**Kick-off: substation inspection robot**

Grid operators ask us for a four-wheeled robot with a pan-and-tilt camera head. It is to patrol outdoor high-voltage yards, read meters and find hot joints, so that people need not walk the yard. We plan 100 a year.

**The yard**
- It passes an 800 mm gate and turns round in a 1.2 m aisle.
- Nothing may rise above 1.2 m, wherever the cameras point. The cameras must stay at least 0.7 m up to see over fences.
- It drives at 1 m/s or more on concrete and gravel, climbs 25° ramps and holds there with the power off. It crosses 80 mm of standing water.
- It works in rain and full sun up to 40 °C, to IP54.
- Four people must be able to lift it: 100 kg at most.

**Looking**
- It carries a zoom camera and a thermal imager, with 1 kg in reserve for a heavier camera.
- They see every bearing, from 30° below the horizon to straight up, and move between any two targets in 5 s.
- They hold a target while the robot turns beneath them, however often.
- A hand may push the head with 150 N without damage.

**Energy**
- Five hours per charge at a mean 300 W.
- Our docks exist already. They give 43.8 V at 13 A for a 38.4 V pack, through two sprung pins 64 mm apart, 250 mm above the ground and 40 mm proud of the dock's face.
- The battery is changed in the depot without disturbing the head.

**People**
- It stops when it touches somebody, and has an emergency stop.
- A dead robot can be towed away.

This is a premium product. Reliability comes before price, but every part must justify its cost.

We have machining, sheet metal, welding, printing and assembly in house. Outside we can call on foundries, moulders, extruders, formers, platers, electronics houses and the usual component distributors.

# The design

## What the yard demands of the wheels

I size the drives for the full 100 kg, although the design mass is 80 kg.

- **Ramp:** 100 × 9.81 × sin 25° = 415 N, or 15.5 N·m at each 300 mm wheel.
- **Turning on the spot:** with grip of 0.8, each tyre can drag 196 N. With wheels 295 mm out and 440 mm apart, 196 × 220/368 = 117 N of that must come from the drive, or 17.6 N·m.

Turning is the harder case. On the head, the worst case is 150 N at the top of a raised pod.

## Layout: what lost, and why

| Choice | Taken | Alternative | Why it loses |
|---|---|---|---|
| Steering | Four fixed, driven wheels that skid | Steered front wheels | At 40° lock the outer tyre's centre runs on a radius of √((524+295)²+440²) = 930 mm, far too wide for a 1.2 m aisle |
| Wheel drive | Right-angle reducer, motor upright | Motor in line with the axle | Motor, brake and encoder are 143 mm long; 59 mm would remain to the robot's middle for a 40:1 reducer |
| Head support | Aluminium mast through the deck | Tower shell standing on the deck | 150 N at the top of a raised pod puts 150 × 0.549 = 82 N·m into 3.2 mm plastic |
| Pan leads | Slip ring | Cable loop | It must unwind, and loses the target |

The track is 590 mm and the tyres are 104 mm wide, so the robot is 694 mm wide. The bumpers are as wide, and their ends sweep 2 × √(347²+448²) = 1,133 mm.

## Wheel, axle and wall

A 0.8 N·m servo motor through 40:1 gives 0.8 × 40 × 0.9 = 28.8 N·m against the 17.6 needed. The reducer is rated at 30. At 3,000 rpm the wheel turns at 75 rpm, which is 1.18 m/s. The spring brake holds 0.75 × 40 = 30 N·m per wheel.

The axle runs in two 6205 bearings in its own housing, so the reducer carries torque only. A 1 kN bump at the wheel bends the axle with 39.5 N·m at the outer bearing: 26 MPa in 25 mm stainless steel.

There is no suspension. A sideways knock at the kerb acts on a 150 mm lever: 1 kN puts 150 N·m into the axle, or 98 MPa, and as much into the wall. So a 3 mm channel behind each axle is welded to the 2.5 mm wall and the floor.

## A shut hull with the battery low

Floor and both ends are bent from one 3 mm sheet, and the side walls are welded on. The battery holds 38.4 × 50 = 1,920 Wh; five hours at 300 W take 1,500. It rides on the belly cover, 35 mm ahead of the middle to balance the tower, and comes down with the cover after sixteen screws.

Two filter fans push air past the drives and computer, up the mast and out behind the tower's louvres. With 110 W lost inside and about 18 W/K carried away, I expect 6 K over the outside air, and more in sun.

## The head: held without a brake, yielding to a hand

Both head axes use the same stepper, worm and 60-tooth wheel. Half the stepper's 0.55 N·m gives 0.275 × 60 × 0.4 = 6.6 N·m. A kilogram of extra camera 60 mm ahead of the tilt axis needs 0.6, and the pods' own 5.5 kg, centred some 28 mm ahead, about 1.5. The worm's 3.6° lead locks itself.

That lock would overload the wheel, rated at 10 N·m, when somebody pushes a raised pod: 150 × 0.176 = 26 N·m. So the wheel has no key: a disc spring pinches it between two keyed cheeks, and it slips at 2 × 0.1 × 2,500 N × 24 mm = 12 N·m, a short overload that the teeth must bear. The wheel's maker has to confirm it before release, or the nut must be set lower. The encoders read the shafts, so a slip loses no position.

The pan bearings' centres are 18.5 mm apart. A 150 N push at 1,037 mm puts 150 × 305/18.5 = 2.5 kN on the upper 6808, against a static rating of about 3.4 kN. In the mast, each 20 × 2 mm leg sees 37.5 N × 155 mm = 5.8 N·m, or about 7 MPa of bending.

## Pieces and how they are made

At 100 a year, injection moulds and press tools don't pay. Sheet, turning, one forming mould and two extrusion dies do.

| Pieces | Material | Process | What it asks of the shape |
|---|---|---|---|
| Hull, walls, channels, trays, top plate | Aluminium 5052 | Laser; bent and welded where needed | Constant thickness, bend reliefs closed by welded blocks |
| Tower, door, sensor hood | Aluminium 5052, 2 mm | Laser; tower and hood bent and welded | Flat facets; seven fold from one sheet |
| Deck | ASA | Vacuum forming, routing | 3° draft, 7 mm outer edges |
| Head frame, pods | Aluminium 6063 | Extrusion, machining | One section each, with the pods' screw bosses in it |
| Rims, bearing housings, neck, tilt carriers | Aluminium 6061 | Turning, milling | Round forms |
| Axles, spindle, tilt shaft | Stainless 303 | Turning, milled keyways | Shoulders that locate the bearings |
| Worm blocks, head covers | Aluminium 6061 | Milling | Open pockets |
| Bumper arms | Steel S235, 6 mm | Laser, bend | Bend radius equal to the thickness |
| Tower fairings, vent holders | PETG | Printing | Small enough for a printer |
| Gaskets | Foam, EPDM | Laser | Flat rings; foam is held to its squeeze by hard stops |

Motors, reducers, worm sets, bearings, seals, battery, cameras, lidar and cased electronics are bought.

## Power, stopping and leads

A 60 A fuse sits directly on the battery's plus post. Then come a 40 A fuse, an isolator and a contactor; the four drives draw 4 × 7.7 = 31 A at rated load.

Two stop buttons, in series, and both bumper edges open one safety relay, which removes drive torque and closes the brakes. Cameras and radio stay on. A key switch frees the brakes from a small reserve battery for towing by the front eye.

Four sensors look at the ground about 360 mm beyond the axles, in the tyres' tracks, so that an open trench is seen first. They lean out by 32°; at 26° their view would clear the bumper by only 4 mm.

The head's leads rise inside the mast, pass the slip ring and the hollow spindle, and enter the hollow tilt shaft. The deck's leads end in one plug and three coax couplers behind the tower door.

## Building and servicing it

1. Weld the hull; fit bumpers, sensors, hubs, reducers and motors.
2. Lower in the power panel and electronics tray, then close the hull with the top plate and its mast.
3. Screw eight posts to the hull and bond the dressed deck onto them.
4. Bolt the head with its drives to the mast, then add covers and pods.
5. Lift in the battery from below; fit door, hatch and wheels.

The power panel's fuses are reached through the rear hatch, the pan drive through the door.

## Check against the brief

The longer wheelbase, the taller bumper rails and the scanners with their relay, asked for below, aren't in the model that follows yet and hold up its release.

- **Gate and aisle:** the gate is met, with 694 mm. The bumpers' ends sweep 1,133 mm, which leaves 33 mm at each end of the turn; how far the robot drifts as it skids round is to be tested.
- **Height:** met, 1,037 mm at the worst tilt, about 65° up.
- **Camera height:** met, 797 mm at the window when looking 30° down.
- **Speed:** met, 1.18 m/s.
- **25° ramp:** torque and brakes suffice at 100 kg. Grip and tipping are to be tested; the mass centre must stay below 220/tan 25° = 472 mm, and the battery's is at 192.
- **Water:** met while it is still, as the lowest bolt heads are at 95 mm. Waves can reach the gasketed belly; to be tested.
- **IP54 and 40 °C sun:** to be tested.
- **Mass:** 80 kg by design. A tally of the pieces comes nearer 93, which leaves only 7 for the heavier camera and the scanners and relay asked for below; to be weighed with them, and whatever exceeds 100 must be saved elsewhere.
- **Every bearing, −30° to +90°, holding a target:** met, while the robot turns no faster than the pan's 60°/s. Aerials of 828 mm would stand in the downward view to the rear, so they end at 600. With the head 30° down, the zoom camera's widest picture reaches 49.4° down from a height of 827 mm, and passes the aerials' far side at 827 − 192 × tan 49.4° = 603 mm. Their radio range is to be tested, above all ahead, where the tower shades them.
- **5 s between targets:** 4 s at full speed for the whole tilt range; settling to be tested.
- **Two cameras and 1 kg reserve:** met, with the zoom camera in the left pod and the thermal imager in the right; 2.1 of 6.6 N·m with the pods' own weight.
- **150 N push:** missed by its margin against tipping; mast legs and pan bearings hold. A pod pushed against a tilt stop loads the stop with 26 − 12 = 14 N·m, as the clutch holds back the rest: about 250 MPa in the 6 mm trip pin; to be tested. At the top it tips the robot fore and aft with 156 N·m against 80 × 9.81 × 0.22 = 173, a thin margin; to be tested. The axles must move out to 250 mm from the middle: 80 × 9.81 × 0.25 = 196 N·m, a quarter more than the push, less 8 for each 10 mm that the mass centre lies off the middle; its place is to be found by weighing. Turning then takes 19 N·m per wheel, still within the drive, and the power panel and the fittings beside the axles must make room.
- **Five hours at 300 W:** met, 78% of the pack.
- **Dock:** met. The contacts lie at the given pitch and height, 15 mm behind the bumper's front, and the pins reach 40.
- **Battery change:** met, but the robot must stand on blocks. A lift table must carry the 17 kg battery before its cover's screws are undone, or it falls on the fitter's hands.
- **Stops on touch:** missed at the tyres' sides. The edges span the full 694 mm, as beside one of 400 a tyre could touch somebody unfelt. A push of 600 N on an edge's end bends its 6061 rail with 600 × 0.142 = 85 N·m, or 197 MPa. At the countersunk screw hole, 25 mm further in, it can reach about 260, over the alloy's 240, so the rail must be taller than its 26 mm; the nearer arm, 50 mm wide, takes 878 N on a 60 mm lever, or 176 MPa. The edges have travel for 0.1 m/s only, so software must hold that speed in reverse, at the dock and within 1 m of anything seen. A tyre's side can still touch somebody as the robot turns, so outdoor safety scanners that see all round, and a speed monitor, must slow and stop the drives through a larger safety relay, not software alone. The scanners' places and fields and the relay's wiring have to be worked out.
- **Emergency stop and towing:** met, with one button at the rear and one on the tower's front, 575 mm up, as somebody in front would have to reach past the tower for the rear one. The reserve battery frees the brakes for about half an hour.
- **100 a year:** the processes suit it, with no injection moulds or press tools; the shop hours for two robots a week are to be worked out.
- **Reliability and price:** neither is shown; the drives' life and what each part costs and earns must be worked out.

design.py (build123d, millimetres) builds the pieces and their assembly, and ends with product, the parts list, where each made piece names the folder of its shop programs. Its other words: bodies: what moves as one, the first standing still; joins: how the copies of a body hold; joints: a tree, each at 0 in the pose drawn; couples: gears, screws, belts and cables; rolls: how it runs on the floor; cables: drawn only; order: each copy with the way it comes from, and how far; show: about six seconds of the product at work; along: threaded on before the wire is fixed; bends: pressed aside as the other moves; yearly: how many are made in a year; spec: the ratings, loads, sizes and flows of such a product; drives: what moves each axis; tools: tool points with their payload; unit: two parts of one bought reducer or screw. Part 1 of 6:

FILE: design.py
"""Four-wheeled substation inspection robot with a pan-tilt head. x to the robot's right, y forward, z up."""

from collections import namedtuple
from copy import deepcopy
from functools import cache
from math import acos, asin, atan, atan2, cos, degrees, hypot, pi, radians, sin, tan

from build123d import *


# ---- Axes ----
TRACK, WHEELBASE, TYRE_D, TYRE_W = 590, 440, 300, 104
AXLE_Z, PAN_Y, TILT_Z = TYRE_D / 2, -108, 860
PAN, TILT, TILT_RANGE = -36, 26, (-30, 90)

# ---- Hull (widths and lengths from the centre) ----
HULL_W, HULL_L, FLOOR_L, FLOOR_Z, KNEE_Z, HULL_TOP = 208, 415, 355, 106, 172, 397
HULL_T, SIDE_T, SKID_T, TOP_T, HULL_BEND, SIDE_BEND = 3, 2.5, 1.5, 3, 4, 4
FLANGE_W, FLANGE_L, FLANGE_X, END_FLANGE = 248, 380, 226, 35
CHANNEL_T, CHANNEL_W, CHANNEL_DEEP, CHANNEL_TOP, CHANNEL_WINDOW = 3, 96, (34, 18), 386, (204, 372, 76)  # behind each axle: inside width, depth at foot and head, heights
TOP_SCREW_Y, POST_Y = (-360, -170, 0, 170, 360), (-270, -65, 65, 270)
END_SCREW_X, END_SCREW_Y, RELIEF, CORNER_W, TOP_GASKET_W = (-140, 0, 140), 395, (5, 11), 20, 14
BELLY_OPENING, BELLY_COVER, BELLY_SCREWS, BELLY_GASKET_W, DRAIN_Y, DRAIN_D = (346, 300), (396, 350, 2.5), (380, 334), 8, -132, 9
HATCH, HATCH_Z, HATCH_SCREWS, PANEL_T = (348, 182), 269, (310, 155), 2
HATCH_OPENING, HATCH_BAR, HATCH_BAR_Z, ISOLATOR_AT, STUDS = (284, 128), (10, 270), 57, (-330, 305), (18, 50)
BUMPER, BUMPER_Z, BUMPER_T, EDGE_DEEP, ARM_X, ARM_W, ARM_T, ARM_Y, ARM_BOLT_Y = (TRACK + TYRE_W, 25), 161, 10, 15, 180, 50, 6, 417, (295, 335)  # as wide as the tyres stand
SOCKET_X, BREATHER_X, REAR_DROP_X, EDGE_LEAD_X, OVAL, OVAL_AT = 65, 20, 96, -130, (80, 56, 1), (-64, -8)
RESET_AT, TOW_KEY_AT, TERMINAL = (-388, 300), (-388, 255), (10, 22)
DROP_AT, DROP_AHEAD, DROP_OUT, DROP_BRACKET, DROP_HOLE, DROP_LEAD_AT = (370, 342), 32, 10, (32, 26, 39, 2), 23, (334, 378)
FAN_AT, FAN_HOLE, FAN_FRONT, FAN_DEEP, FAN_MAT, FAN_FOAM = (140, 326), 92, (116, 6), 42, (86, 10), (3, 2)
SONAR_X, SONAR_Z, CONTACT_Z, CONTACT_X = 140, 250, 250, 32
CONTACT_BLOCK, CONTACT, CONTACT_SCREWS, CONTACT_WINDOW, CONTACT_PITCH = (150, 80, 10), (44, 56, 5), (130, 60), (100, 52), 30

# ---- Wheel and its drive; z runs outward from the hull's side ----
BEAD_D, BEAD_GRIP, RIM_D, RIM_W, RIM_LIP, RIM_BORE = 127, 2.6, 148, 70, 6, 108
HUB_Z, HUB_D, SPOKES, SPOKE_W, WINDOW_R = (-18, 13), 48, 8, 5, 5.5
RIM_PCD, RIM_BOLTS, WELL_D, WELL_Z, WELL_RAMP, VALVE_HOLE = 117.5, 12, 115, (-6, 14), 30, 11.3  # ETRTO valve hole in a 4 mm wall
TREAD_BLOCKS, TREAD_DEEP, WHEEL_WASHER = 36, 4, (8.4, 32, 4)
WHEEL_AT = TRACK / 2 - HULL_W
AXLE_D, AXLE_END_D, HUB_BORE, AXLE_SEAL_D, AXLE_IN = 25, 20, 22, 30, -33
AXLE_BEARING, AXLE_BEARING_Z, AXLE_SEAL_Z = (25, 52, 15), (10, 40), 58  # 6205
HOUSING_D, HOUSING_L, HOUSING_FLANGE, HOUSING_PCD = 62, 66, (88, 10), 76
Key = namedtuple("Key", "wide high seat way")  # DIN 6885 A, with its depths in shaft and hub
KEY, AXLE_KEY = Key(6, 6, 3.5, 2.8), 28  # for shafts over 17 to 22
REDUCER_KEY_Z, HUB_KEY_Z = AXLE_IN + 15.5, WHEEL_AT + sum(HUB_Z) / 2 - 1
REDUCER_FLANGE, REDUCER_D, BEVEL_Z, MOTOR_Y, WHEEL_RATIO = 8, 62, -97, 65, 40
MOTOR_SQ, MOTOR_L, MOTOR_PCD, MOTOR_PILOT, MOTOR_SHAFT, BRAKE, ENCODER = 60, 92, 70, 50, 14, (56, 29), (48, 22)

# ---- Inside the hull
BATTERY, STRAP_X, STRAP_W, STRAP_T, STRAP_BOLT_Y = (330, 230, 170), 110, 30, 2, 135
BATTERY_Y, BATTERY_PORTS, PORT_Z = 35, (0, -30, 30), 105  # forward of the middle, against the tower's weight
RAIL, RAIL_Z, BUFFER, BUFFER_XY, TRAY = (25, 280, 6), 290, (20, 15), (191, 120), (400, 300, 3)
PANEL_Y, PANEL_W, PANEL_TOP, PANEL_FOOT, PANEL_BOLT_X = -275, 300, 335, 48, 139
GLAND_X, GLAND_Z, POWER_LEAD_D, TERMINAL_FUSE, EDGE_TRIM = (-24, -58), 214, 7, (24, 20), (7, 10, 2)  # the battery's plus and minus leads
DRIVER_Y, DRIVER_Z, EAR, BOARD_T, BOARD_LIFT = 62, 205, 3, 2, 6
UNITS = {  # length, width, height of each cased unit
    "Motor driver": (90, 70, 30), "Computer": (200, 130, 56), "Converter 24 V": (100, 60, 26), "Converter 12 V": (100, 60, 26),
    "Inertial unit": (40, 40, 20), "Fuse holder": (36, 60, 44), "Fuse block": (44, 60, 50), "Contactor": (44, 60, 56),
    "Safety relay": (44, 60, 64), "Radio": (120, 70, 26), "Network switch": (90, 56, 26),
    "Precharge resistor": (26, 50, 16), "Brake chopper": (80, 60, 30), "Reserve battery": (80, 60, 36)}
ON_TRAY = {"Computer": (-60, 70), "Converter 24 V": (-110, -80), "Converter 12 V": (20, -80), "Inertial unit": (130, -80)}
ON_PANEL = {"Fuse holder": (-35, 158), "Fuse block": (-105, 158), "Contactor": (35, 158), "Safety relay": (105, 158), "Precharge resistor": (122, 265)}
ON_WALL = {"Reserve battery": (326, 200), "Brake chopper": (-326, 200)}  # the right wall and the left, both at the rear
ON_TOP = {"Radio": (0, -260), "Network switch": (-25, 135)}
BOARDS = {"Power board": (180, 90), "Control board": (130, 90), "Axis board": (120, 72)}
SOCKETS = {  # pin 1 of each, on its board
    "Power board": {"plus": (-62, 22), "minus": (-62, -22), "chopper": (-79, 13), "hand charger": (76, 34), "dock": (76, -35), "charge": (54, 34), **{f"drive {k + 1}": (-45 + 25 * k, -35) for k in range(4)}},
    "Control board": {"supply": (-53, 39.5), "bus in": (-42, 39.5), "bus out": (-29, 39.5), "lamps": (-6, 39.5), "fan 1": (6, 39.5), "fan 2": (17, 39.5), "speaker": (28, 39.5), "switch": (42, 39.5),
                      "enable": (58, 20), "audio": (58, 2), **{f"range {k + 1}": (-52.5 + 12.5 * k, -39) for k in range(9)}},
    "Axis board": {"bus in": (-47, 30.5), "bus out": (-29, 30.5), "stepper": (-11, 30.5), "camera 1": (8, 30.5), "camera 2": (18, 30.5), "lamp": (30, 30.5), "wiper": (40, 30.5), "encoder": (-47, -30), "limits": (-28, -30),
                   **{f"net {k // 2 + 1} {('in', 'out')[k % 2]}": (4 + 13 * k, -30) for k in range(4)}}}
BATTERY_WINDOW, PANEL_WINDOW, FOOT_WINDOW = (180, 280), (140, 56), (220, 22)  # the windows save weight and let the air pass
TRAY_WINDOWS, TRAY_SLOTS = {"Computer": (170, 100), "Control board": (100, 60), "Converter 24 V": (84, 40), "Converter 12 V": (84, 40)}, (170, 28, -20)
BOARD_EDGE, CONTROL_XY, POWER_Z = 4, (122, 62), 280
PIN_PITCH, FINE_PITCH = 2.5, 2  # JST XH and PH
LIDAR_Y, STAND, STAND_PCD, STAND_POCKET = 250, (100, 76, 46), 88, (38, 16, 44)  # a pocket's radius, width and angle
RIB, RIB_Y = (420, 26, 5), 77
MAST_HOLE, CABLE_HOLE, CABLE_HOLES = 60, 30, [(60, 135), (0, LIDAR_Y)]
AIR_HOLES = [(s * 155, -250) for s in (-1, 1)]  # as large as the mast's

# ---- Deck: a hip roof over an eight-sided skirt ----
DECK_W, DECK_L, DECK_END_W, DECK_SIDE_L = 271, 429, 211, 378  # from the centre, at the eaves
EAVE_Z, END_EAVE_Z, SEAT_Z, FORM_Z = 427, 411, 488, 230
DECK_SHEET, DECK_WALL, DECK_R, CREASE_R, DECK_DRAFT = 5, 3.2, 7, 2.4, 3
SHOULDER, BONNET, HUMP_SLOPE, HUMP_Y = 28, 5, 45, (-219, 67)  # slopes of the sides, the front and the hump; ends of the hump
PLINTH_W, PLINTH_Y, PLINTH_Z, PLINTH_SLOPE = 149, -397, 455, 8
SKIRT_Z, END_SKIRT_Z, TAB_Z, TAB_W, TAB_ROOT_W = 344, 363, 264, 54, 130
LIP_W, LIP_Z, LIP_SLOPE, TAB_LIP_Z, TAB_LIP_W = 291, 362, 58, 283, 38  # the flare round the wheel arches
LAMP_BARS, LENS_T = [(346, 74, 62), (321, 52, 40), (296, 27, 15)], 2  # height, half widths above and below
LAMP_BAR_H, SEAT_OPENING, POST_D = 17, (240, 170), 18
SEAL_W, SILL_T, LAMP_LEAD_X, LAMP_LEAD_D, LEAD_HOLE, LEAD_D, LIDAR_HOLE = 10, 4, 258, 4, 9, 3, 108
AERIAL_X, AERIAL_Y, AERIAL_TOP, FOOT_D, FOOT_H, STOP_Z = 100, -346, 600, 28, 24, 436  # the aerials end below the cameras' view

# ---- Tower and mast ----
TOWER_Z, TOWER_WALL, TOWER_R = 522, 2, 4
FRONT_W, BASE_T, FRAME_T, WELD_GAP = 88, 5, 4, 0.3
TOWER_FACETS = [((0, -211), -90, 6.3), ((149, -179), -53, 6.5), ((149, -43), 0, 9.5), ((149, -43), 26, 8.3), ((0, 30), 90, 15.3)]  # a point at TOWER_Z, azimuth, lean
FOOT_LOW, FOOT_HIGH, FOOT_END = [(106, -216), (160.5, -215), (161.5, -20), (135, 64)], [(107, -215.5), (154.5, -181), (154.5, -41), (116.5, 34)], 116
TOWER_BOLTS, VENTS, VENT_Y, VENT_Z, VENT_PITCH, VENT = [(133, -150), (110, 5)], 13, -101, 652, 7.5, (82, 3.5)
DOOR_Z, DOOR, DOOR_SCREWS, DOOR_OPENING, SWITCH_AT, SWITCH_HOLE, BEZEL = 582, (168, 88, 96), [(77, 52), (82, -46)], (130, 136), -44, (30, 22), (44, 40, 3)
GRILLE_AT, GRILLE_RINGS = (-125, 552), [(0, 1), (6.5, 8), (12, 14), (17, 22)]
DOOR_BAR, DOOR_BAR_Y, MAT_T, HOLDER_RIM, HOLDER_T, GUTTER, BASE_WINDOW = (8, 112), 62, 5, 5, 2.6, 12, (170, 34, 4)
HOOD_W, HOOD_ROOT_Z, HOOD_NOSE = 100, (644, 712), [(51, 668), (41, 704)]
HOOD_SONAR_X, HOOD_OPENING, STOP_UP = 60, (156, 48, 676), 55
MAST_FOOT, MAST_X, MAST_Y, MAST_TUBE, MAST_BAR, MAST_BOLTS, MAST_WEB, MAST_WEB_Z = (230, 144, 6), 98, 50, (20, 2), (20, 124, 10), (110, 100), (206, 100, 3), 570
MAST_WINDOW, MAST_WINDOW_X, WEB_WINDOW = (62, 54), 73, (90, 46)
SHELF, SHELF_Z, DECK_SOCKET_X, COAX_X, PLUG_H = (216, 36, 3), 497, -35, (10, 30, 50), 40

# ---- Pan axis ----
PLATE_Z, PLATE_T, PLATE_SCREW_Y = 727, 8, 44
NECK_D, NECK_TOP, NECK_WELL, NECK_SPIGOT, NECK_PCD = 144, 772, (124, 762.5), 60, 101.6
PAN_BEARING, PAN_BEARING_Z, PAN_SEAL = (40, 52, 7), (728, 746.5), (45, 62, 8)  # 6808
SPINDLE_FLANGE, SPINDLE_PCD, SPINDLE_PILOT, SPINDLE_BORE, SPINDLE_END, SEAT_D = (84, 6), 68, 36, 14, 664.5, 28
SPINDLE_WELL, NECK_POCKET, NECK_POCKET_DEEP = (25, 738), (49, 24, 42), 22  # they save weight
RING, READER_LIFT, NUT, SLIP_PCD, CARRIER_POSTS, POST_L = (41, 8), 18, (25, 38, 7), 35, [(-48, -22), (48, -22), (-48, 40)], 70
READER_GAP, NUT_WASHER, ROTOR_NOSE, DRIVE_SLEEVE = 0.7, (25.2, 35, 2), (8, 7), (11, 26)

# ---- Worm stage, the same on both axes
MODULE, TEETH, WORM_D, BACKLASH, WHEEL_FACE, WHEEL_BORE = 1, 60, 16, 0.04, 10, 40
# The wheel is held by a slip clutch: 2 greased faces x 0.1 x 2.5 kN x 24 mm = 12 N m, which the nut sets; the ring encoder reads the shaft, and so loses no place
CLUTCH_D, CHEEK_T, FRICTION_D, DISC_SPRING, SPRING_GAP = 30, 6, 56, (31, 63, 1.8), 3.5  # DIN 2093 C 63, 4.15 free
HEAD_KEY, WHEEL_KEY = Key(8, 7, 4, 3.3), 20  # for shafts over 22 to 30
LEAD, HELIX = pi * MODULE, degrees(atan(MODULE / WORM_D))
CENTRES, BLOCK_HALF, BLOCK_BASE, BLOCK_NEAR = (WORM_D + MODULE * TEETH) / 2, 29.5, 8, 26
BLOCK_X, WORM_THREAD, WORM_BEARING = (-30, -21, 19, 36, 44), 13, (8, 19, 6)  # the far wall, the near wall and the motor's flange; 698
WORM_SHIM, COUPLING, COUPLING_BORE, FLAT = (13, 18.9, 0.3), (15, 15, 6), 21, 0.5
PAN_BLOCK_SCREWS, TILT_BLOCK_SCREWS = [(-14, 57), (-1, 57), (12, 57)], [(-25.5, 58), (25.5, 58), (0, 44)]
NEMA, NEMA_L, NEMA_PITCH, NEMA_PILOT, NEMA_SHAFT = 56.4, 41, 47.14, (38.1, 1.6), (6.35, 8)  # NEMA 23, its shaft cut short

# ---- Head ----
HEAD_W, HEAD_Z, HEAD_Y, HEAD_WALL, HEAD_FLOOR, HEAD_ROOF = 88, (774, 924), (-74, 86), 12, 10, 6
COVER_T, COVER_W, COVER_SCREWS = 5, 80, (82, 800, 892)
COVER_POCKETS = [(144, 118, 853, 6), (136, 36, 848, 13), (96, 60, 860, 13)]  # width, height, middle and depth
COVER_BULGE = [(790, 13), (840, 18), (887, 16.5), (907, 12), (924, 5)]  # height, depth
TYPE_PLATE, TYPE_Z, TYPE_PITCH, COVER_BOARD_Z = (58, 18, 1.5), 823, 46, 842
DISC_D, DISC_T, CARRIER_D, CARRIER_PCD = 68, 6, 48, 58
TILT_BEARING, TILT_SEAL, SHAFT_BORE, SHAFT_END_D, SHAFT_L = (25, 37, 7), (25, 40, 7), 12, 24, 118  # 6805
HEAD_STOCK, TILT_SHIM, CROSS_D, COLLAR, TILT_NUT = 0.5, (31, 36.9, 0.5), 11, (36, 4), (30, 45, 7)
SENSOR_T, TRIP_RING, TRIP_NOSE_D, PIN_D, STOP_R, SWITCH_R, SHAFT_CROSS = 5, (40, 12), 34, 6, 32, 46, (-14, 8)

# ---- Pods ----
POD_X, POD_W, POD_H, POD_CUT, POD_WALL, POD_Y = 152, 52, 61, 30, 3, (-86, 134)
POD_SCREWS, POD_BOLTS, POD_HUB, POD_FLANGE_T, REAR_T, FRONT_T = (47, 30), (22, 12), (38, 14), 5, 4, 6
SHADE_Y, SHADE_T, SHADE_GAP, SHADE_TOP, SHADE_KNEE, SHADE_LOW, SHADE_PITCH, SHADE_SIDE_Z = (-96, 160), 1.5, 12, 31, 35, -19, 136, 4
SHADE_CUT, SLED_SCREW_Y, SLED_PLAY, WIPER_L, WIPER_SWEEP = 40, (-40, 90), 0.3, 78, 55
WIPER_BLADE, WIPER_SHANK, WIPER_LEAF, WIPER_Z, WIPER_STOP_DEEP, DESICCANT = (54, 5), 16, (4, 0.4), 6, 4, (50, 30, 6)
SLED_Z, SLED_T, LENS_Z, WINDOW, CAMERA_SCREW_Y, LAMP_XZ, WIPER_XZ = -24, 2, 9, (60, 3), (34, 82), (-14, -42), (24, -38)

# ---- Seals, each as cut and as fitted
(GASKET_SHEET, GASKET_T), WASHER_T, HATCH_FOAM, TOWER_FOAM, PAD_FOAM, BELLY_FOAM = (1.5, 1.2), (1, 0.8), (3, 2), (5, 3.4), (6, 4), (2.5, SKID_T)
DECK_FOAM, DOOR_FOAM, HEAD_FOAM, CONTACT_FOAM, TOP_FOAM = (5, 3.3), HATCH_FOAM, (3, 2), HATCH_FOAM, (2, GASKET_T)
TOP_SPACER = (5.3, 9, TOP_FOAM[1])  # one at each screw of the top plate, which so bears on metal
SEALED = {"Sonar": (18, 24), "Charge socket": (20, 26), "Breather": (12, 17), "Main switch": (40, 48), "Stop button": (16, 26), "Dome base": (12, 52), "Aerial": (16, 19), "Lamp": (16, 20),
          "Drop sensor": (18, 24), "Reset button": (16, 20), "Tow switch": (16, 22), "Microphone": (12, 17), "Wiper": (10, 15)}  # rubber washers
NECK_GROOVE, CARRIER_GROOVE = (134, 2.7, 1.5), (45.6, 83, 85)  # O-rings 132 x 2 and 45 x 1.5
LEAD_IN = (2, 20)  # length and angle of the cone that eases each carrier's O-ring into its bore, ISO 3601-2

# ---- Standard sizes ----
PITCH = {2: 0.4, 3: 0.5, 4: 0.7, 5: 0.8, 6: 1, 8: 1.25}
CLEAR = {2: 2.4, 3: 3.4, 4: 4.5, 5: 5.5, 6: 6.6, 8: 9}
CAP_HEAD = {2: (3.8, 2, 1.5), 3: (5.5, 3, 2.5), 4: (7, 4, 3), 5: (8.5, 5, 4), 6: (10, 6, 5), 8: (13, 8, 6)}
BUTTON_HEAD = {3: (5.7, 1.65, 2), 4: (7.6, 2.2, 2.5), 5: (9.5, 2.75, 3), 6: (10.5, 3.3, 4)}
SEAT_GRIP, SHAFT_GRIP, PIN_GRIP = 0.02, 0.01, 0.04  # bearing seats N7, shafts k5; the raised ridges of a grooved pin
HEXAGON, CLINCH = {5: (8, 4.7), 8: (13, 6.8)}, {4: (7.9, 2, 5.4), 5: (8.7, 2, 6.4), 6: (11, 4, 8.7)}
UP, DOWN = (Align.CENTER, Align.CENTER, Align.MIN), (Align.CENTER, Align.CENTER, Align.MAX)


# ======== Sketches, holes and frames ========
def frame(origin, z=(0, 0, 1), x=None):
    return Plane(origin, x_dir=x, z_dir=z).location


def mirrored(half):
    """A closed outline from the points of its right half."""
    return [*half, *[(-u, v) for u, v in half[::-1]]]


def grid(across, along, z=0):
    return [Pos(s * across / 2, t * along / 2, z) for s in (-1, 1) for t in (-1, 1)]


def circle(d, count, z=0, start=0):
    return [Rot(0, 0, start + k * 360 / count) * Pos(d / 2, 0, z) for k in range(count)]


def within(frames, places):
    return [f * p for f in frames for p in places]


FLIP = Rot(180, 0, 0)
Bow = namedtuple("Bow", "r z radius")  # in a turned section: an arc to this point
Drilled = namedtuple("Drilled", "place d depth tap through sink ream", defaults=(False, True, 0, False))  # runs along -z of its place


def clearance(places, m, depth, sunk=False):
    return [Drilled(p, CLEAR[m], depth, sink=2.24 * m * sunk) for p in places]


def tapped(places, m, depth, through=True):
    return [Drilled(p, m, depth, True, through) for p in places]


def plain(places, d, depth, **more):
    return [Drilled(p, d, depth, **more) for p in places]


def drill(holes):
    """Cuts the holes from the part being built: threads at their major diameter, blind ones with the core three pitches deeper."""
    cutters = []
    for h in holes:
        bits = [(h.d / 2, h.d / 2, h.depth)]
        if h.tap and not h.through:
            bits.append(((h.d - PITCH[h.d]) / 2,) * 2 + (h.depth + 3 * PITCH[h.d],))
        if h.sink:
            bits.append((h.sink / 2, h.d / 2, (h.sink - h.d) / 2))
        down = Plane(h.place * FLIP)
        cutters += [Solid.make_cylinder(a, deep, down) if a == b else Solid.make_cone(a, b, deep, down) for a, b, deep in bits]
    add(cutters, mode=Mode.SUBTRACT)


def corners(points):
    """The corners of a half section through (r, z), each with the radius of the arc that leads to it; a third number chamfers a corner."""
    path = []
    for before, p, after in zip(points[-1:] + points[:-1], points, points[1:] + points[:1]):
        here = Vector(p[0], p[1])
        if len(p) == 3 and not isinstance(p, Bow):
            path += [(here + (Vector(q[0], q[1]) - here).normalized() * p[2], 0) for q in (before, after)]
        else:
            path.append((here, p[2] if len(p) == 3 else 0))
    return path


def turned(points):
    path = corners(points)
    with BuildSketch(Plane.XZ, mode=Mode.PRIVATE) as sketch:
        with BuildLine():
            for (a, _), (b, radius) in zip(path, path[1:] + path[:1]):
                RadiusArc(a, b, radius) if radius else Line(a, b)
        make_face()
    return sketch.sketch


def tube(bore, outside, low, high, edge=0.3):
    return [(bore / 2, low, edge), (outside / 2, low, edge), (outside / 2, high, edge), (bore / 2, high, edge)]


def revolved(points):
    with BuildPart() as part:
        revolve(turned(points), Axis.Z)
    return part.part


Bent = namedtuple("Bent", "path t r")  # a sheet's centre line in YZ, its thickness and inside radius


def bent(sheet):
    """The section of a bent sheet."""
    points = [Vector(p) for p in sheet.path]
    ways = [(b - a).normalized() for a, b in zip(points, points[1:])]
    faces, inner, outer = {1: [], -1: []}, [], []
    for p, a, b in zip(points, ways[:1] + ways, ways + ways[-1:]):
        left, turn = Vector(-a.Y - b.Y, a.X + b.X) / (1 + a.dot(b)) * sheet.t / 2, a.cross(b).Z
        for side in faces:
            faces[side].append(p + left * side)
            if abs(turn) > 1e-6:
                (inner if turn * side > 0 else outer).append(p + left * side)
    with BuildSketch(Plane.YZ, mode=Mode.PRIVATE) as sketch:
        Polygon(*faces[-1], *faces[1][::-1], align=None)
        for heels, radius in ((inner, sheet.r), (outer, sheet.r + sheet.t)):
            fillet([v for v in sketch.vertices() if any((Vector(v) - c).length < 1e-4 for c in heels)], radius)
    return sketch.sketch


def flat_plate(width, length, t, radius=3, holes=(), window=None):
    """A rectangular plate standing on z = 0."""
    with BuildPart() as plate:
        with BuildSketch():
            RectangleRounded(width, length, radius)
            if window:
                RectangleRounded(*window, 6, mode=Mode.SUBTRACT)
        extrude(amount=t)
        if holes:
            drill(holes)
    return plate.part


def arc_slot(radius, width, angle):
    """Curved about the origin, across +x."""
    with BuildSketch(mode=Mode.PRIVATE) as slot:
        SlotArc(Edge.make_circle(radius, start_angle=-angle / 2, end_angle=angle / 2), width)
    return slot.sketch


def facet(point, azimuth, slope):
    """The plane through a point that falls by slope toward the azimuth (0 is +x, 90 is +y); its normal points out and its x is level."""
    a, s = radians(azimuth), radians(slope)
    return Plane(point, x_dir=(-sin(a), cos(a), 0), z_dir=(cos(a) * sin(s), sin(a) * sin(s), cos(s)))


def on(plane, x=None, y=None, z=None):
    """The place on a plane that has the two coordinates given."""
    known, normal = [x, y, z], tuple(plane.z_dir)
    k = known.index(None)
    known[k] = (plane.z_dir.dot(plane.origin) - sum(n * v for n, v in zip(normal, known) if v is not None)) / normal[k]
    return frame(known, plane.z_dir, plane.x_dir)


def faceted(planes, low, radius, inset):
    """The solid behind all planes and above low, with rounded edges; an inset gives the room inside it."""
    with BuildPart() as body:
        with Locations((0, 0, low)):
            Box(1200, 1200, 380, align=UP)
        for plane in planes:
            split(bisect_by=plane.offset(-radius), keep=Keep.BOTTOM)
        offset(amount=radius - inset, kind=Kind.ARC)
    return body.part


# ======== Standard parts ========
def with_socket(points, flats, top, deep):
    with BuildPart() as screw:
        revolve(turned(points), Axis.Z)
        with BuildSketch(Plane.XY.offset(top)):
            RegularPolygon(flats / 2, 6, major_radius=False)
        extrude(amount=-deep, mode=Mode.SUBTRACT)
    return screw.part


def shank(m, length):
    return [(0, -length), (m / 2, -length, 0.12 * m)]


@cache
def cap_screw(m, length):
    d, high, flats = CAP_HEAD[m]
    return with_socket([*shank(m, length), (m / 2, 0), (d / 2, 0), (d / 2, high, 0.08 * m), (0, high)], flats, high, high / 2)


@cache
def button_screw(m, length):
    d, high, flats = BUTTON_HEAD[m]
    return with_socket([*shank(m, length), (m / 2, 0), (d / 2, 0), (d / 2, 0.15 * high), Bow(0.62 * flats, high, -0.7 * d), (0, high)], flats, high, 0.6 * high)


@cache
def sunk_screw(m, length):
    return with_socket([*shank(m, length), (m / 2, -0.62 * m), (1.12 * m, 0), (0, 0)], BUTTON_HEAD[m][2], 0, 0.4 * m)


@cache
def set_screw(m, length):
    return with_socket([*shank(m, length), (m / 2, 0), (0, 0)], m / 2, 0, 2)


@cache
def hex_nut(m, flats=None, high=None):
    flats, high = (flats, high) if flats else HEXAGON[m]
    with BuildPart() as nut:
        with BuildSketch():
            RegularPolygon(flats / 2, 6, major_radius=False)
            Circle(m / 2, mode=Mode.SUBTRACT)
        extrude(amount=high)
    return nut.part


@cache
def nylon_nut(m, high):
    flats, low = HEXAGON[m]
    with BuildPart() as nut:
        add(hex_nut(m))
        revolve(turned([(m / 2, low), (0.47 * flats, low), (0.47 * flats, high, 0.11 * m), (m / 2, high)]), Axis.Z)  # holds the nylon ring
    return nut.part


def make_tow_eye():
    """DIN 580, M8."""
    with BuildPart() as eye:
        revolve(turned([*shank(8, 13), (4, 0), (10, 0), (10, 3), (6, 6), (0, 6)]), Axis.Z)
        with Locations(frame((0, 0, 18), (1, 0, 0))):
            Torus(14, 4)
    return eye.part


@cache
def make_wheel_bolt():
    with BuildPart() as bolt:
        with BuildSketch():
            RegularPolygon(HEXAGON[8][0] / 2, 6, major_radius=False)
        extrude(amount=5.3)
        Cylinder(4, 20, align=DOWN)
    return bolt.part


@cache
def clinch_nut(m):
    d, high, neck = CLINCH[m]
    return revolved([(m / 2, -0.9), (neck / 2, -0.9), (neck / 2, 0), (d / 2, 0), (d / 2, high), (m / 2, high)])


@cache
def sleeve(bore, outside, high):
    return revolved([p[:2] for p in tube(bore, outside, 0, high)])


@cache
def dowel(d, length):
    return revolved([(0, 0), (d / 2, 0, 0.4), (d / 2, length, 0.4), (0, length)])


@cache
def insert(m, length):
    return revolved([p[:2] for p in tube(m, m + 1, -length, 0)])


@cache
def circlip(groove):
    with BuildPart() as clip:
        with BuildSketch():
            with Locations((0.7, 0)):
                Circle(groove / 2 + 2.3)
            with Locations((-groove / 2 - 1.5, 0)):
                RectangleRounded(4.4, 10, 1.5)
                Rectangle(8, 1.5, mode=Mode.SUBTRACT)
            Circle(groove / 2, mode=Mode.SUBTRACT)
        extrude(amount=1.2)
    return clip.part


@cache
def bore_clip(groove):
    with BuildPart() as clip:
        with BuildSketch():
            Circle(groove / 2)
            with Locations((-0.4, 0)):
                Circle(groove / 2 - 1.8, mode=Mode.SUBTRACT)
            with Locations((2 - groove / 2, 0)):
                RectangleRounded(2.8, 7, 1.2)
                Rectangle(6, 3, mode=Mode.SUBTRACT)
        extrude(amount=1)
    return clip.part


@cache
def make_disc_spring():
    """As the nut has flattened it, its outer rim on z = 0."""
    bore, outside, t = DISC_SPRING
    return revolved([(bore / 2, SPRING_GAP), (bore / 2, SPRING_GAP - t), (outside / 2, 0), (outside / 2, t)])


@cache
def lock_nut(size):
    """DIN 981; it presses with its top."""
    d, outside, high = size
    with BuildPart() as nut:
        revolve(turned([(d / 2, 0), (outside / 2, 0, 2), (outside / 2, high, 0.5), (d / 2, high)]), Axis.Z)
        with PolarLocations(outside / 2, 4):
            Box(4, 5, high, align=UP, mode=Mode.SUBTRACT)
    return nut.part


@cache
def make_cable_gland():
    """M16; its cap squeezes a rubber ring onto the lead."""
    with BuildPart() as gland:
        revolve(turned([(POWER_LEAD_D / 2, -8), (8, -8, 0.6), (8, 5), (9.5, 5), (9.5, 21, 3), (POWER_LEAD_D / 2, 21)]), Axis.Z)
        add(hex_nut(16, 20, 5))
    return gland.part


@cache
def grommet(hole, bore, sheet):
    r = hole / 2 + 0.1
    return revolved([(bore / 2, -sheet - 1), (r + 0.8, -sheet - 1), (r + 0.8, -sheet), (r, -sheet), (r, 0), (r + 2.5, 0), (r + 2.5, 2, 1), (bore / 2, 2)])


@cache
def make_pod_plug():
    return revolved([(0, -POD_WALL - 1.5), (4.6, -POD_WALL - 1.5), (5.9, -POD_WALL), (5.5, -POD_WALL), (5.5, 0), (6.5, 0), (6.5, 1.2, 0.6), (0, 1.2)])


def ring_split(size):
    """Where a bearing's inner ring ends."""
    return size[0] + 0.32 * (size[1] - size[0])


@cache
def inner_ring(size):
    return revolved(tube(size[0], ring_split(size), 0, size[2]))


@cache
def outer_ring(size):
    return revolved(tube(ring_split(size) + 0.6, size[1], 0, size[2]))


@cache
def shaft_seal(size):
    """Air side on z = 0."""
    r, out, w = size[0] / 2 - 0.25, size[1] / 2 + 0.1, size[2]  # free sizes of lips and jacket
    return revolved([(r, 0.3), (r + 1.5, 0), (out, 0, 0.4), (out, w, 0.4), (out - 2, w), (out - 2, 2), (r + 2.4, 2), (r + 2.4, w - 0.4), (r + 1.6, w - 0.4), (r, 0.72 * w), (r + 1.3, 1.8), (r, 0.8)])


@cache
def o_ring(bore, cord):
    with BuildPart() as ring:
        Torus((bore + cord) / 2, cord / 2)
    return ring.part


def key_shape(key, length):
    """Along z, its floor on x = 0."""
    with BuildSketch(Plane.YZ, mode=Mode.PRIVATE) as sketch:
        SlotOverall(length, key.wide, rotation=90)
    return sketch.sketch


@cache
def make_key(key, length):
    with BuildPart() as bar:
        extrude(key_shape(key, length), key.high)
    return bar.part


def key_place(key, d, z):
    return Pos(d / 2 - key.seat, 0, z)


def cut_keyway(key, bore, low, high):
    with Locations((0, 0, low)):
        Box(bore / 2 + key.way, key.wide, high - low, align=(Align.MIN, Align.CENTER, Align.MIN), mode=Mode.SUBTRACT)


@cache
def panel_part(head_d, head_h, neck_d, neck_l):
    """A round fitting: its head on z = 0, its threaded body through the panel."""
    return revolved([(0, -neck_l), (neck_d / 2, -neck_l, 0.6), (neck_d / 2, 0), (head_d / 2, 0), (head_d / 2, head_h, head_h / 3), (0.32 * head_d, head_h), (0.32 * head_d, 0.7 * head_h), (0, 0.7 * head_h)])


def ear_places(name, z=0):
    length, width, _ = UNITS[name]
    return [Pos(s * (length / 2 + 6), y, z) for s in (-1, 1) for y in ((-0.35 * width, 0.35 * width) if length > 150 else (0,))]


@cache
def cased_unit(name, fins=0):
    """A bought module on z = 0 with fixing ears, and a strip of sockets let into its +y side."""
    length, width, high = UNITS[name]
    with BuildPart() as unit:
        Box(length, width, high, align=UP)
        fillet(unit.edges().filter_by(Axis.Z), 2)
        Box(length + 24, width - 6, EAR, align=UP)
        drill(clearance(ear_places(name, EAR), 3, EAR))
        with Locations((0, width / 2, high / 2)):
            with GridLocations(length / 5, 0, 4, 1):
                Box(length / 7, 4, 0.4 * high, mode=Mode.SUBTRACT)
        if fins:
            with Locations((0, 0, high)):
                with GridLocations(length / (fins + 1), 0, fins, 1):
                    Box(length / fins / 2, width, high / 6, align=DOWN, mode=Mode.SUBTRACT)
    return unit.part


def board_places(name, z=0):
    return grid(*(size - 2 * BOARD_EDGE for size in BOARDS[name]), z)


def bare_board(name):
    return flat_plate(*BOARDS[name], BOARD_T, 2, plain(board_places(name, BOARD_T), 3.2, BOARD_T))


def make_power_board():
    return bare_board("Power board")


def make_control_board():
    return bare_board("Control board")


def make_axis_board():
    return bare_board("Axis board")


# ======== Wheel and drive ========
STATIONS = [frame((s * HULL_W, t * WHEELBASE / 2, AXLE_Z), (s, 0, 0), (0, s, 0)) for s in (-1, 1) for t in (-1, 1)]
MOTOR_SEAT = frame((0, MOTOR_Y, BEVEL_Z), (0, 1, 0), (1, 0, 0))


@cache
def make_tyre():
    r, w, bead, lip = TYRE_D / 2, TYRE_W / 2, (BEAD_D - BEAD_GRIP) / 2, RIM_W / 2
    side = [(bead, lip - 10), (bead, lip), (RIM_D / 2 + 0.5, lip), (RIM_D / 2 + 1.5, lip + 6), Bow(113, w - 1, 70), (114, w), (116, w), (117, w - 1.5), Bow(r - 9, 33, 34), Bow(r - TREAD_DEEP, 0, 115)]
    room = [(r - 11, 0), Bow(r - 15, 30, -115), Bow(110, w - 7, -28), Bow(80, lip - 3, -60)]
    tread = [(r, 0), Bow(r - 5.5, 35, -115), Bow(120, w - 0.5, -34), (118, w - 5), Bow(r - 11, 32, 32), Bow(r - 6, 0, 115)]
    step = 2 * pi * r / TREAD_BLOCKS
    crown = [(-0.75 * step, 0.8), (0.1 * step, 0.8), (0.75 * step, 24), (0.3 * step, 28), (-0.05 * step, 25)]
    shoulder = [(-0.3 * step, 28), (0.2 * step, 31), (0.55 * step, 28), (0.5 * step, w + 1), (0.2 * step, w + 1), (0.18 * step, 41), (0.1 * step, 41), (0.08 * step, w + 1), (-0.22 * step, w + 1)]
    with BuildPart() as blocks:
        revolve(turned(tread).rotate(Axis.Z, -15), Axis.Z, 30)
        with BuildSketch(Plane.YZ):
            Polygon(*crown, align=None)
            Polygon(*shoulder, align=None)
        extrude(amount=r + 1, mode=Mode.INTERSECT)
    with BuildPart() as half:
        revolve(turned(side + room), Axis.Z)
        add([deepcopy(block).moved(at) for block in blocks.solids() for at in circle(0, TREAD_BLOCKS)], clean=False)
    return half.solid().fuse(deepcopy(half.solid()).moved(Rot(0, 0, 180 / TREAD_BLOCKS) * FLIP), glue=True)


RIM_FACE = RIM_W / 2 + RIM_LIP
RIM = [(HUB_BORE / 2, HUB_Z[0], 0.8), (RIM_BORE / 2, HUB_Z[0]), (RIM_BORE / 2, -RIM_W / 2, 0.5), (BEAD_D / 2, -RIM_W / 2, 1), (BEAD_D / 2, RIM_W / 2), (RIM_D / 2, RIM_W / 2, 1),
       (RIM_D / 2, RIM_FACE, 2), (RIM_BORE / 2 + 6, RIM_FACE), (RIM_BORE / 2, RIM_FACE - 2), Bow(HUB_D / 2 - 4, HUB_Z[1], -52), (HUB_BORE / 2, HUB_Z[1], 0.5)]
WELL_RUN = ((BEAD_D - WELL_D) / 2 + 1) / tan(radians(WELL_RAMP))
WELL = [(BEAD_D / 2 + 1, WELL_Z[0] - WELL_RUN), (WELL_D / 2, WELL_Z[0]), (WELL_D / 2, WELL_Z[1]), (BEAD_D / 2 + 1, WELL_Z[1] + WELL_RUN)]
RIM_SCREWS = within(circle(RIM_PCD, RIM_BOLTS, -RIM_W / 2), [FLIP])  # 3.5 bar puts 2.5 kN on each, with the ring's prying; an M5 yields at 6.4
VALVE_WALL = (WELL_D - RIM_BORE) / 2 + 0.5
VALVE_AT = Rot(0, 0, 180 / SPOKES) * frame((WELL_D / 2, 0, sum(WELL_Z) / 2), (-1, 0, 0), (0, 0, 1))
RIM_HOLES = tapped(RIM_SCREWS, 5, 12, False) + plain([VALVE_AT * FLIP], VALVE_HOLE, VALVE_WALL + 1)


def rim_window():
    """The opening between two spokes."""
    with BuildSketch(mode=Mode.PRIVATE) as window:
        Polygon((0, 0), (RIM_D, 0), (RIM_D * cos(2 * pi / SPOKES), RIM_D * sin(2 * pi / SPOKES)), align=None)
        offset(amount=-SPOKE_W / 2, kind=Kind.INTERSECTION)
        Circle(RIM_BORE / 2 - 0.5, mode=Mode.INTERSECT)
        Circle(HUB_D / 2, mode=Mode.SUBTRACT)
        fillet(window.vertices(), WINDOW_R)
    return window.sketch


@cache
def make_rim():
    with BuildPart() as rim:
        revolve(turned(RIM), Axis.Z)
        revolve(turned(WELL), Axis.Z, mode=Mode.SUBTRACT)
        with BuildSketch(Plane.XY.offset(HUB_Z[0])):
            with PolarLocations(0, SPOKES):
                add(rim_window())
        extrude(amount=RIM_W, mode=Mode.SUBTRACT)
        Box(HUB_BORE + 2 * KEY.way, KEY.wide, RIM_W, mode=Mode.SUBTRACT)  # two keyways
        drill(RIM_HOLES)
    return rim.part


@cache
def make_rim_ring():
    """The loose inner flange, which lets the tyre slide on."""
    with BuildPart() as ring:
        with BuildSketch():
            Circle(RIM_D / 2)
            Circle(RIM_BORE / 2 - 4, mode=Mode.SUBTRACT)
        extrude(amount=RIM_LIP - 1)
        drill(clearance(circle(RIM_PCD, RIM_BOLTS, RIM_LIP - 1), 5, RIM_LIP - 1))
    return ring.part


@cache
def make_valve():
    """Its stem is bent to look out between two spokes, 15 clear of the rim for the pump's chuck."""
    neck, bulb = VALVE_HOLE / 2 + 0.15, VALVE_WALL + 0.5
    with BuildPart() as valve:
        revolve(turned([(0, -3), (8, -3, 1), (8, 0), (neck, 0), (neck, bulb), (6.8, bulb), (6.8, bulb + 2), (4.2, bulb + 7), (4.2, VALVE_WALL + 19.5, 1), (0, VALVE_WALL + 19.5)]), Axis.Z)
        with Locations(frame((0, 0, VALVE_WALL + 15), (1, 0, 0))):
            Cylinder(3.8, 28, align=UP)  # ISO 4570 8V1
    return valve.part


AXLE_SEAT, AXLE_SHOULDER, AXLE_OUT = AXLE_D + SHAFT_GRIP, AXLE_BEARING_Z[1] + AXLE_BEARING[2], WHEEL_AT + HUB_Z[1] - 1
AXLE_GROOVE = (23.9, AXLE_BEARING_Z[0] - 1.3, AXLE_BEARING_Z[0])  # DIN 471, 25 x 1.2
AXLE = [(0, AXLE_IN), (AXLE_END_D / 2, AXLE_IN, 1), (AXLE_END_D / 2, 5), (AXLE_SEAT / 2, 5, 1), (AXLE_SEAT / 2, AXLE_SHOULDER), (AXLE_SEAL_D / 2, AXLE_SHOULDER, 1),
        (AXLE_SEAL_D / 2, WHEEL_AT + HUB_Z[0], 0.5), (HUB_BORE / 2 - 0.01, WHEEL_AT + HUB_Z[0]), (HUB_BORE / 2 - 0.01, AXLE_OUT, 1), (0, AXLE_OUT)]
AXLE_KEYS = [key_place(KEY, AXLE_END_D, REDUCER_KEY_Z), *within(circle(0, 2), [key_place(KEY, HUB_BORE, HUB_KEY_Z)])]  # two drive the aluminium hub: 32 MPa at rated torque
AXLE_HOLES = tapped([Pos(0, 0, AXLE_OUT)], 8, 20, False)


def cut_groove(d, low, high):
    revolve(turned([p[:2] for p in tube(d, d + 8, low, high)]), Axis.Z, mode=Mode.SUBTRACT)


def cut_key_seats(key, length, seats):
    for seat in seats:
        extrude(seat * key_shape(key, length), key.high, mode=Mode.SUBTRACT)


@cache
def make_axle():
    with BuildPart() as axle:
        revolve(turned(AXLE), Axis.Z)
        cut_groove(*AXLE_GROOVE)
        cut_key_seats(KEY, AXLE_KEY, AXLE_KEYS)
        drill(AXLE_HOLES)
    return axle.part


SEAT_R, SPACER_Z = (AXLE_BEARING[1] - SEAT_GRIP) / 2, (AXLE_BEARING_Z[0] + AXLE_BEARING[2], AXLE_BEARING_Z[1])
HOUSING = [(SEAT_R + 2.7, 0), (HOUSING_FLANGE[0] / 2, 0, 0.5), (HOUSING_FLANGE[0] / 2, HOUSING_FLANGE[1], 1), (HOUSING_D / 2, HOUSING_FLANGE[1]), (HOUSING_D / 2, HOUSING_L, 1.5), (SEAT_R, HOUSING_L, 0.8),
           (SEAT_R, SPACER_Z[1]), (SEAT_R - 3, SPACER_Z[1]), (SEAT_R - 3, SPACER_Z[0]), (SEAT_R, SPACER_Z[0]), (SEAT_R, 1.5, 0.3), (SEAT_R + 2.7, 1.5)]
HOUSING_HOLES = clearance(within(circle(HOUSING_PCD, 6), [FLIP]), 6, HOUSING_FLANGE[1])
AXLE_SPACER = tube(AXLE_D + 0.2, 31, *SPACER_Z)


@cache
def make_bearing_housing():
    with BuildPart() as housing:
        revolve(turned(HOUSING), Axis.Z)
        drill(HOUSING_HOLES)
    return housing.part


@cache
def make_axle_spacer():
    return revolved(AXLE_SPACER)


REDUCER_OUTPUT = [(0, BEVEL_Z + 8.3), (8, BEVEL_Z + 8.3), (14, BEVEL_Z + 14.3), (8, BEVEL_Z + 18), (8, -62), (26, -62), (26, -40), (18, -40), (18, -2), (AXLE_END_D / 2, -2, 0.5), (AXLE_END_D / 2, AXLE_IN - 2), (0, AXLE_IN - 2)]
REDUCER_FACE = -SIDE_T - CHANNEL_T
REDUCER_TAPS = tapped(within([MOTOR_SEAT], circle(MOTOR_PCD, 4, 0, 45)), 5, 14) + tapped(circle(HOUSING_PCD, 6, REDUCER_FACE), 6, REDUCER_FLANGE)
REDUCER_INPUT = [(0, 8.3 - MOTOR_Y), (8, 8.3 - MOTOR_Y), (14, 14.3 - MOTOR_Y), (6, 19 - MOTOR_Y), (6, -32), (14, -32), (14, -5), (MOTOR_SHAFT / 2, -5, 0.5), (MOTOR_SHAFT / 2, -29), (0, -29)]


@cache
def make_reducer_case():
    face = REDUCER_FACE
    with BuildPart() as case:
        with BuildSketch(Plane.XY.offset(face)):
            Circle(HOUSING_FLANGE[0] / 2)
            Rectangle(HOUSING_FLANGE[0], 80, mode=Mode.INTERSECT)
        extrude(amount=-REDUCER_FLANGE)
        revolve(turned([(0, BEVEL_Z), (REDUCER_D / 2 - 1, BEVEL_Z), (REDUCER_D / 2 - 1, face), (SEAT_R - 0.02, face), (SEAT_R - 0.02, 5, 0.5), (0, 5)]), Axis.Z)
        with Locations((0, 0, BEVEL_Z)):
            Box(REDUCER_D, REDUCER_D, REDUCER_D)
        with Locations(MOTOR_SEAT):
            Cylinder(26, MOTOR_Y, align=DOWN)
            Box(MOTOR_SQ, MOTOR_SQ, 14, align=DOWN)
            Cylinder(MOTOR_PILOT / 2, 4, align=DOWN, mode=Mode.SUBTRACT)
            Cylinder(14.1, MOTOR_Y, align=DOWN, mode=Mode.SUBTRACT)
        revolve(turned([(0, BEVEL_Z), (14.2, BEVEL_Z), (14.2, BEVEL_Z + 18.1), (8.1, BEVEL_Z + 18.1), (8.1, -62.1), (26.1, -62.1), (26.1, -39.9), (18.1, -39.9), (18.1, 5), (0, 5)]), Axis.Z, mode=Mode.SUBTRACT)
        drill(REDUCER_TAPS)
    return case.part


@cache
def make_reducer_output():
    with BuildPart() as output:
        revolve(turned(REDUCER_OUTPUT), Axis.Z)
        cut_keyway(KEY, AXLE_END_D, AXLE_IN - 2, -2)
    return output.part


def motor_key(low, high, play, mode):
    """DIN 6885, 5 x 5, on the motor's shaft."""
    with Locations((0, 0, low)):
        Box(MOTOR_SHAFT / 2 + 2 + play, 5, high - low, align=(Align.MIN, Align.CENTER, Align.MIN), mode=mode)


@cache
def make_reducer_input():
    with BuildPart() as shaft:
        revolve(turned(REDUCER_INPUT), Axis.Z)
        motor_key(-29, -5, 0.3, Mode.SUBTRACT)
    return shaft.part


def motor_case(side, length, flange, pitch, pilot, hole):
    """A square motor on z = 0, its shaft toward -z, with room at the corners for its screws."""
    with BuildPart() as case:
        Box(side, side, length, align=UP)
        fillet(case.edges().filter_by(Axis.Z), 3)
        with BuildSketch(Plane.XY.offset(flange)):
            with GridLocations(side, side, 2, 2):
                RectangleRounded(side - pitch + 10, side - pitch + 10, 4.5)
        extrude(amount=length, mode=Mode.SUBTRACT)
        Cylinder(pilot[0] / 2 - 0.02, pilot[1], align=DOWN)
        drill(plain(grid(pitch, pitch, flange), hole, flange))
    return case.part


@cache
def make_wheel_motor():
    with BuildPart() as motor:
        add(motor_case(MOTOR_SQ, MOTOR_L, 8, MOTOR_PCD * cos(pi / 4), (MOTOR_PILOT, 3), CLEAR[5]))
        revolve(turned([(0, -3), (7.1, -3), (7.1, 14), (26, 14), (26, MOTOR_L - 14), (7.1, MOTOR_L - 14), (7.1, MOTOR_L), (0, MOTOR_L)]), Axis.Z, mode=Mode.SUBTRACT)
    return motor.part


@cache
def make_wheel_rotor():
    top = MOTOR_L + BRAKE[1] + ENCODER[1] - 4
    with BuildPart() as rotor:
        revolve(turned([(0, -28), (MOTOR_SHAFT / 2, -28, 0.5), (MOTOR_SHAFT / 2, 14.1), (14.5, 14.1), (14.5, MOTOR_L - 14.1), (7, MOTOR_L - 14.1), (7, MOTOR_L - 1), (4, MOTOR_L - 1), (4, MOTOR_L + 0.2),
                        (20, MOTOR_L + 0.2), (20, MOTOR_L + 5), (4, MOTOR_L + 5), (4, top - 8), (17, top - 8), (17, top - 7), (4, top - 7), (4, top), (0, top)]), Axis.Z)
        motor_key(-26, -6, 0, Mode.ADD)
    return rotor.part


@cache
def make_wheel_brake():
    r, high = BRAKE[0] / 2, BRAKE[1]
    return revolved([(21, 0), (r, 0), (r, 5), (r - 1, 5), (r - 1, 8), (r, 8), (r, high, 0.6), (4.5, high), (4.5, 5.2), (21, 5.2)])


@cache
def make_wheel_encoder():
    r, high = ENCODER[0] / 2, ENCODER[1]
    return revolved([(r - 3, 0), (r, 0), (r, high, 2), (0, high), (0, high - 3), (r - 3, high - 3)])


# ======== Hull ========
INSIDE_W, FLOOR_TOP, TOP_Z, FLANGE_TOP = HULL_W - SIDE_T, FLOOR_Z + HULL_T, HULL_TOP + TOP_T, HULL_TOP - GASKET_T
KNEE = degrees(atan2(KNEE_Z - FLOOR_Z, HULL_L - FLOOR_L))
HULL = Bent(mirrored([(HULL_L - END_FLANGE, FLANGE_TOP - HULL_T / 2), (HULL_L - HULL_T / 2, FLANGE_TOP - HULL_T / 2), (HULL_L - HULL_T / 2, KNEE_Z + HULL_T / 2 * tan(radians(45 - KNEE / 2))),
                      (FLOOR_L - HULL_T / 2 * tan(radians(KNEE / 2)), FLOOR_Z + HULL_T / 2)])[::-1], HULL_T, HULL_BEND)

REAR_WALL, FRONT_WALL = frame((0, -HULL_L, HATCH_Z), (0, -1, 0), (1, 0, 0)), frame((0, HULL_L, CONTACT_Z), (0, 1, 0), (-1, 0, 0))
ENDS = [Rot(0, 0, 0), Rot(0, 0, 180)]  # rear and front; also right and left
SLOPE = Plane((0, -(HULL_L + FLOOR_L) / 2, (KNEE_Z + FLOOR_Z) / 2), x_dir=(1, 0, 0), z_dir=(0, -sin(radians(KNEE)), -cos(radians(KNEE)))).location
ARM_BOLTS = within(ENDS, [Pos(s * ARM_X, -y, 0) for s in (-1, 1) for y in ARM_BOLT_Y])
STRAP_BOLTS, PANEL_BOLTS = grid(2 * STRAP_X, 2 * STRAP_BOLT_Y), [Pos(s * PANEL_BOLT_X, PANEL_Y - PANEL_FOOT + 14, 0) for s in (-1, 1)]
HULL_SONARS = [FRONT_WALL * Pos(s * SONAR_X, SONAR_Z - CONTACT_Z, 0) for s in (-1, 1)]
EDGE_GLANDS, TOW_SEAT = within(ENDS, [SLOPE * Pos(EDGE_LEAD_X, 18, 0)]), ENDS[1] * SLOPE
SLOPE_SENSOR = SLOPE * Pos(REAR_DROP_X, 0, 0)
FAN_SEATS = [FRONT_WALL * Pos(s * FAN_AT[0], FAN_AT[1] - CONTACT_Z, 0) for s in (-1, 1)]
END_SCREWS = within(ENDS, [Pos(x, -END_SCREW_Y, 0) for x in END_SCREW_X])
BELLY = Pos(0, BATTERY_Y, FLOOR_Z - SKID_T)  # the top of the cover on which the battery rides
BELLY_BOLTS = [Pos(i * BELLY_SCREWS[0] / 8, j * BELLY_SCREWS[1] / 8, 0) for side in (-4, 4) for k in (-3, -1, 1, 3) for i, j in ((side, k), (k, side))]


def make_hull():
    """Floor and both ends, bent from one sheet."""
    with BuildPart() as hull:
        extrude(bent(HULL), INSIDE_W, both=True)
        for wall, size in ((REAR_WALL, HATCH_OPENING), (FRONT_WALL, CONTACT_WINDOW)):
            with BuildSketch(Plane(wall)):
                RectangleRounded(*size, 8)
            extrude(amount=-HULL_T, mode=Mode.SUBTRACT)
        with BuildSketch(*map(Plane, FAN_SEATS)):
            RectangleRounded(FAN_HOLE, FAN_HOLE, 2)
        extrude(amount=-HULL_T, mode=Mode.SUBTRACT)
        with BuildSketch(Plane(BELLY)):
            RectangleRounded(*BELLY_OPENING, 4)
        extrude(amount=SKID_T + HULL_T, mode=Mode.SUBTRACT)
        floor = [Pos(0, 0, FLOOR_TOP)]
        drill(plain(within([REAR_WALL], grid(*HATCH_SCREWS)) + within([FRONT_WALL], grid(*CONTACT_SCREWS)), CLINCH[4][2], HULL_T)
              + plain(within(floor, ARM_BOLTS), CLINCH[6][2], HULL_T) + clearance(within(floor, PANEL_BOLTS), 5, HULL_T) + clearance([TOW_SEAT], 8, HULL_T)
              + plain(within([Pos(0, BATTERY_Y, FLOOR_TOP)], BELLY_BOLTS) + within([Pos(0, 0, FLANGE_TOP)], END_SCREWS), CLINCH[5][2], HULL_T)
              + plain([*HULL_SONARS, SLOPE_SENSOR], 18.3, HULL_T) + plain([SLOPE * Pos(SOCKET_X, 0, 0)], 20.3, HULL_T) + plain([SLOPE * Pos(BREATHER_X, 0, 0)], 12.3, HULL_T) + plain(EDGE_GLANDS, LEAD_HOLE, HULL_T))
    return hull.part


SIDE = Bent([(0 - SIDE_T / 2, FLOOR_Z), (-SIDE_T / 2, FLANGE_TOP - SIDE_T / 2), (FLANGE_W - HULL_W, FLANGE_TOP - SIDE_T / 2)], SIDE_T, SIDE_BEND)
SIDES = [end * Pos(HULL_W, 0, 0) * Rot(0, 0, -90) for end in ENDS]  # a side wall's own y points outward
DRIVER_SEATS = [frame((s * DRIVER_Y, -SIDE_T, DRIVER_Z), (0, -1, 0), (1, 0, 0)) for s in (-1, 1)]
WALL_SEATS = {name: frame((x, -SIDE_T, z), (0, -1, 0), (1, 0, 0)) for name, (x, z) in ON_WALL.items()}
DROP_LEADS = [frame((s * DROP_LEAD_AT[0], 0, DROP_LEAD_AT[1]), (0, 1, 0), (1, 0, 0)) for s in (-1, 1)]
RIGHT_TAPS, LEFT_TAPS = (tapped(within(DRIVER_SEATS, ear_places("Motor driver")) + within([seat], ear_places(name)), 3, SIDE_T) for name, seat in WALL_SEATS.items())
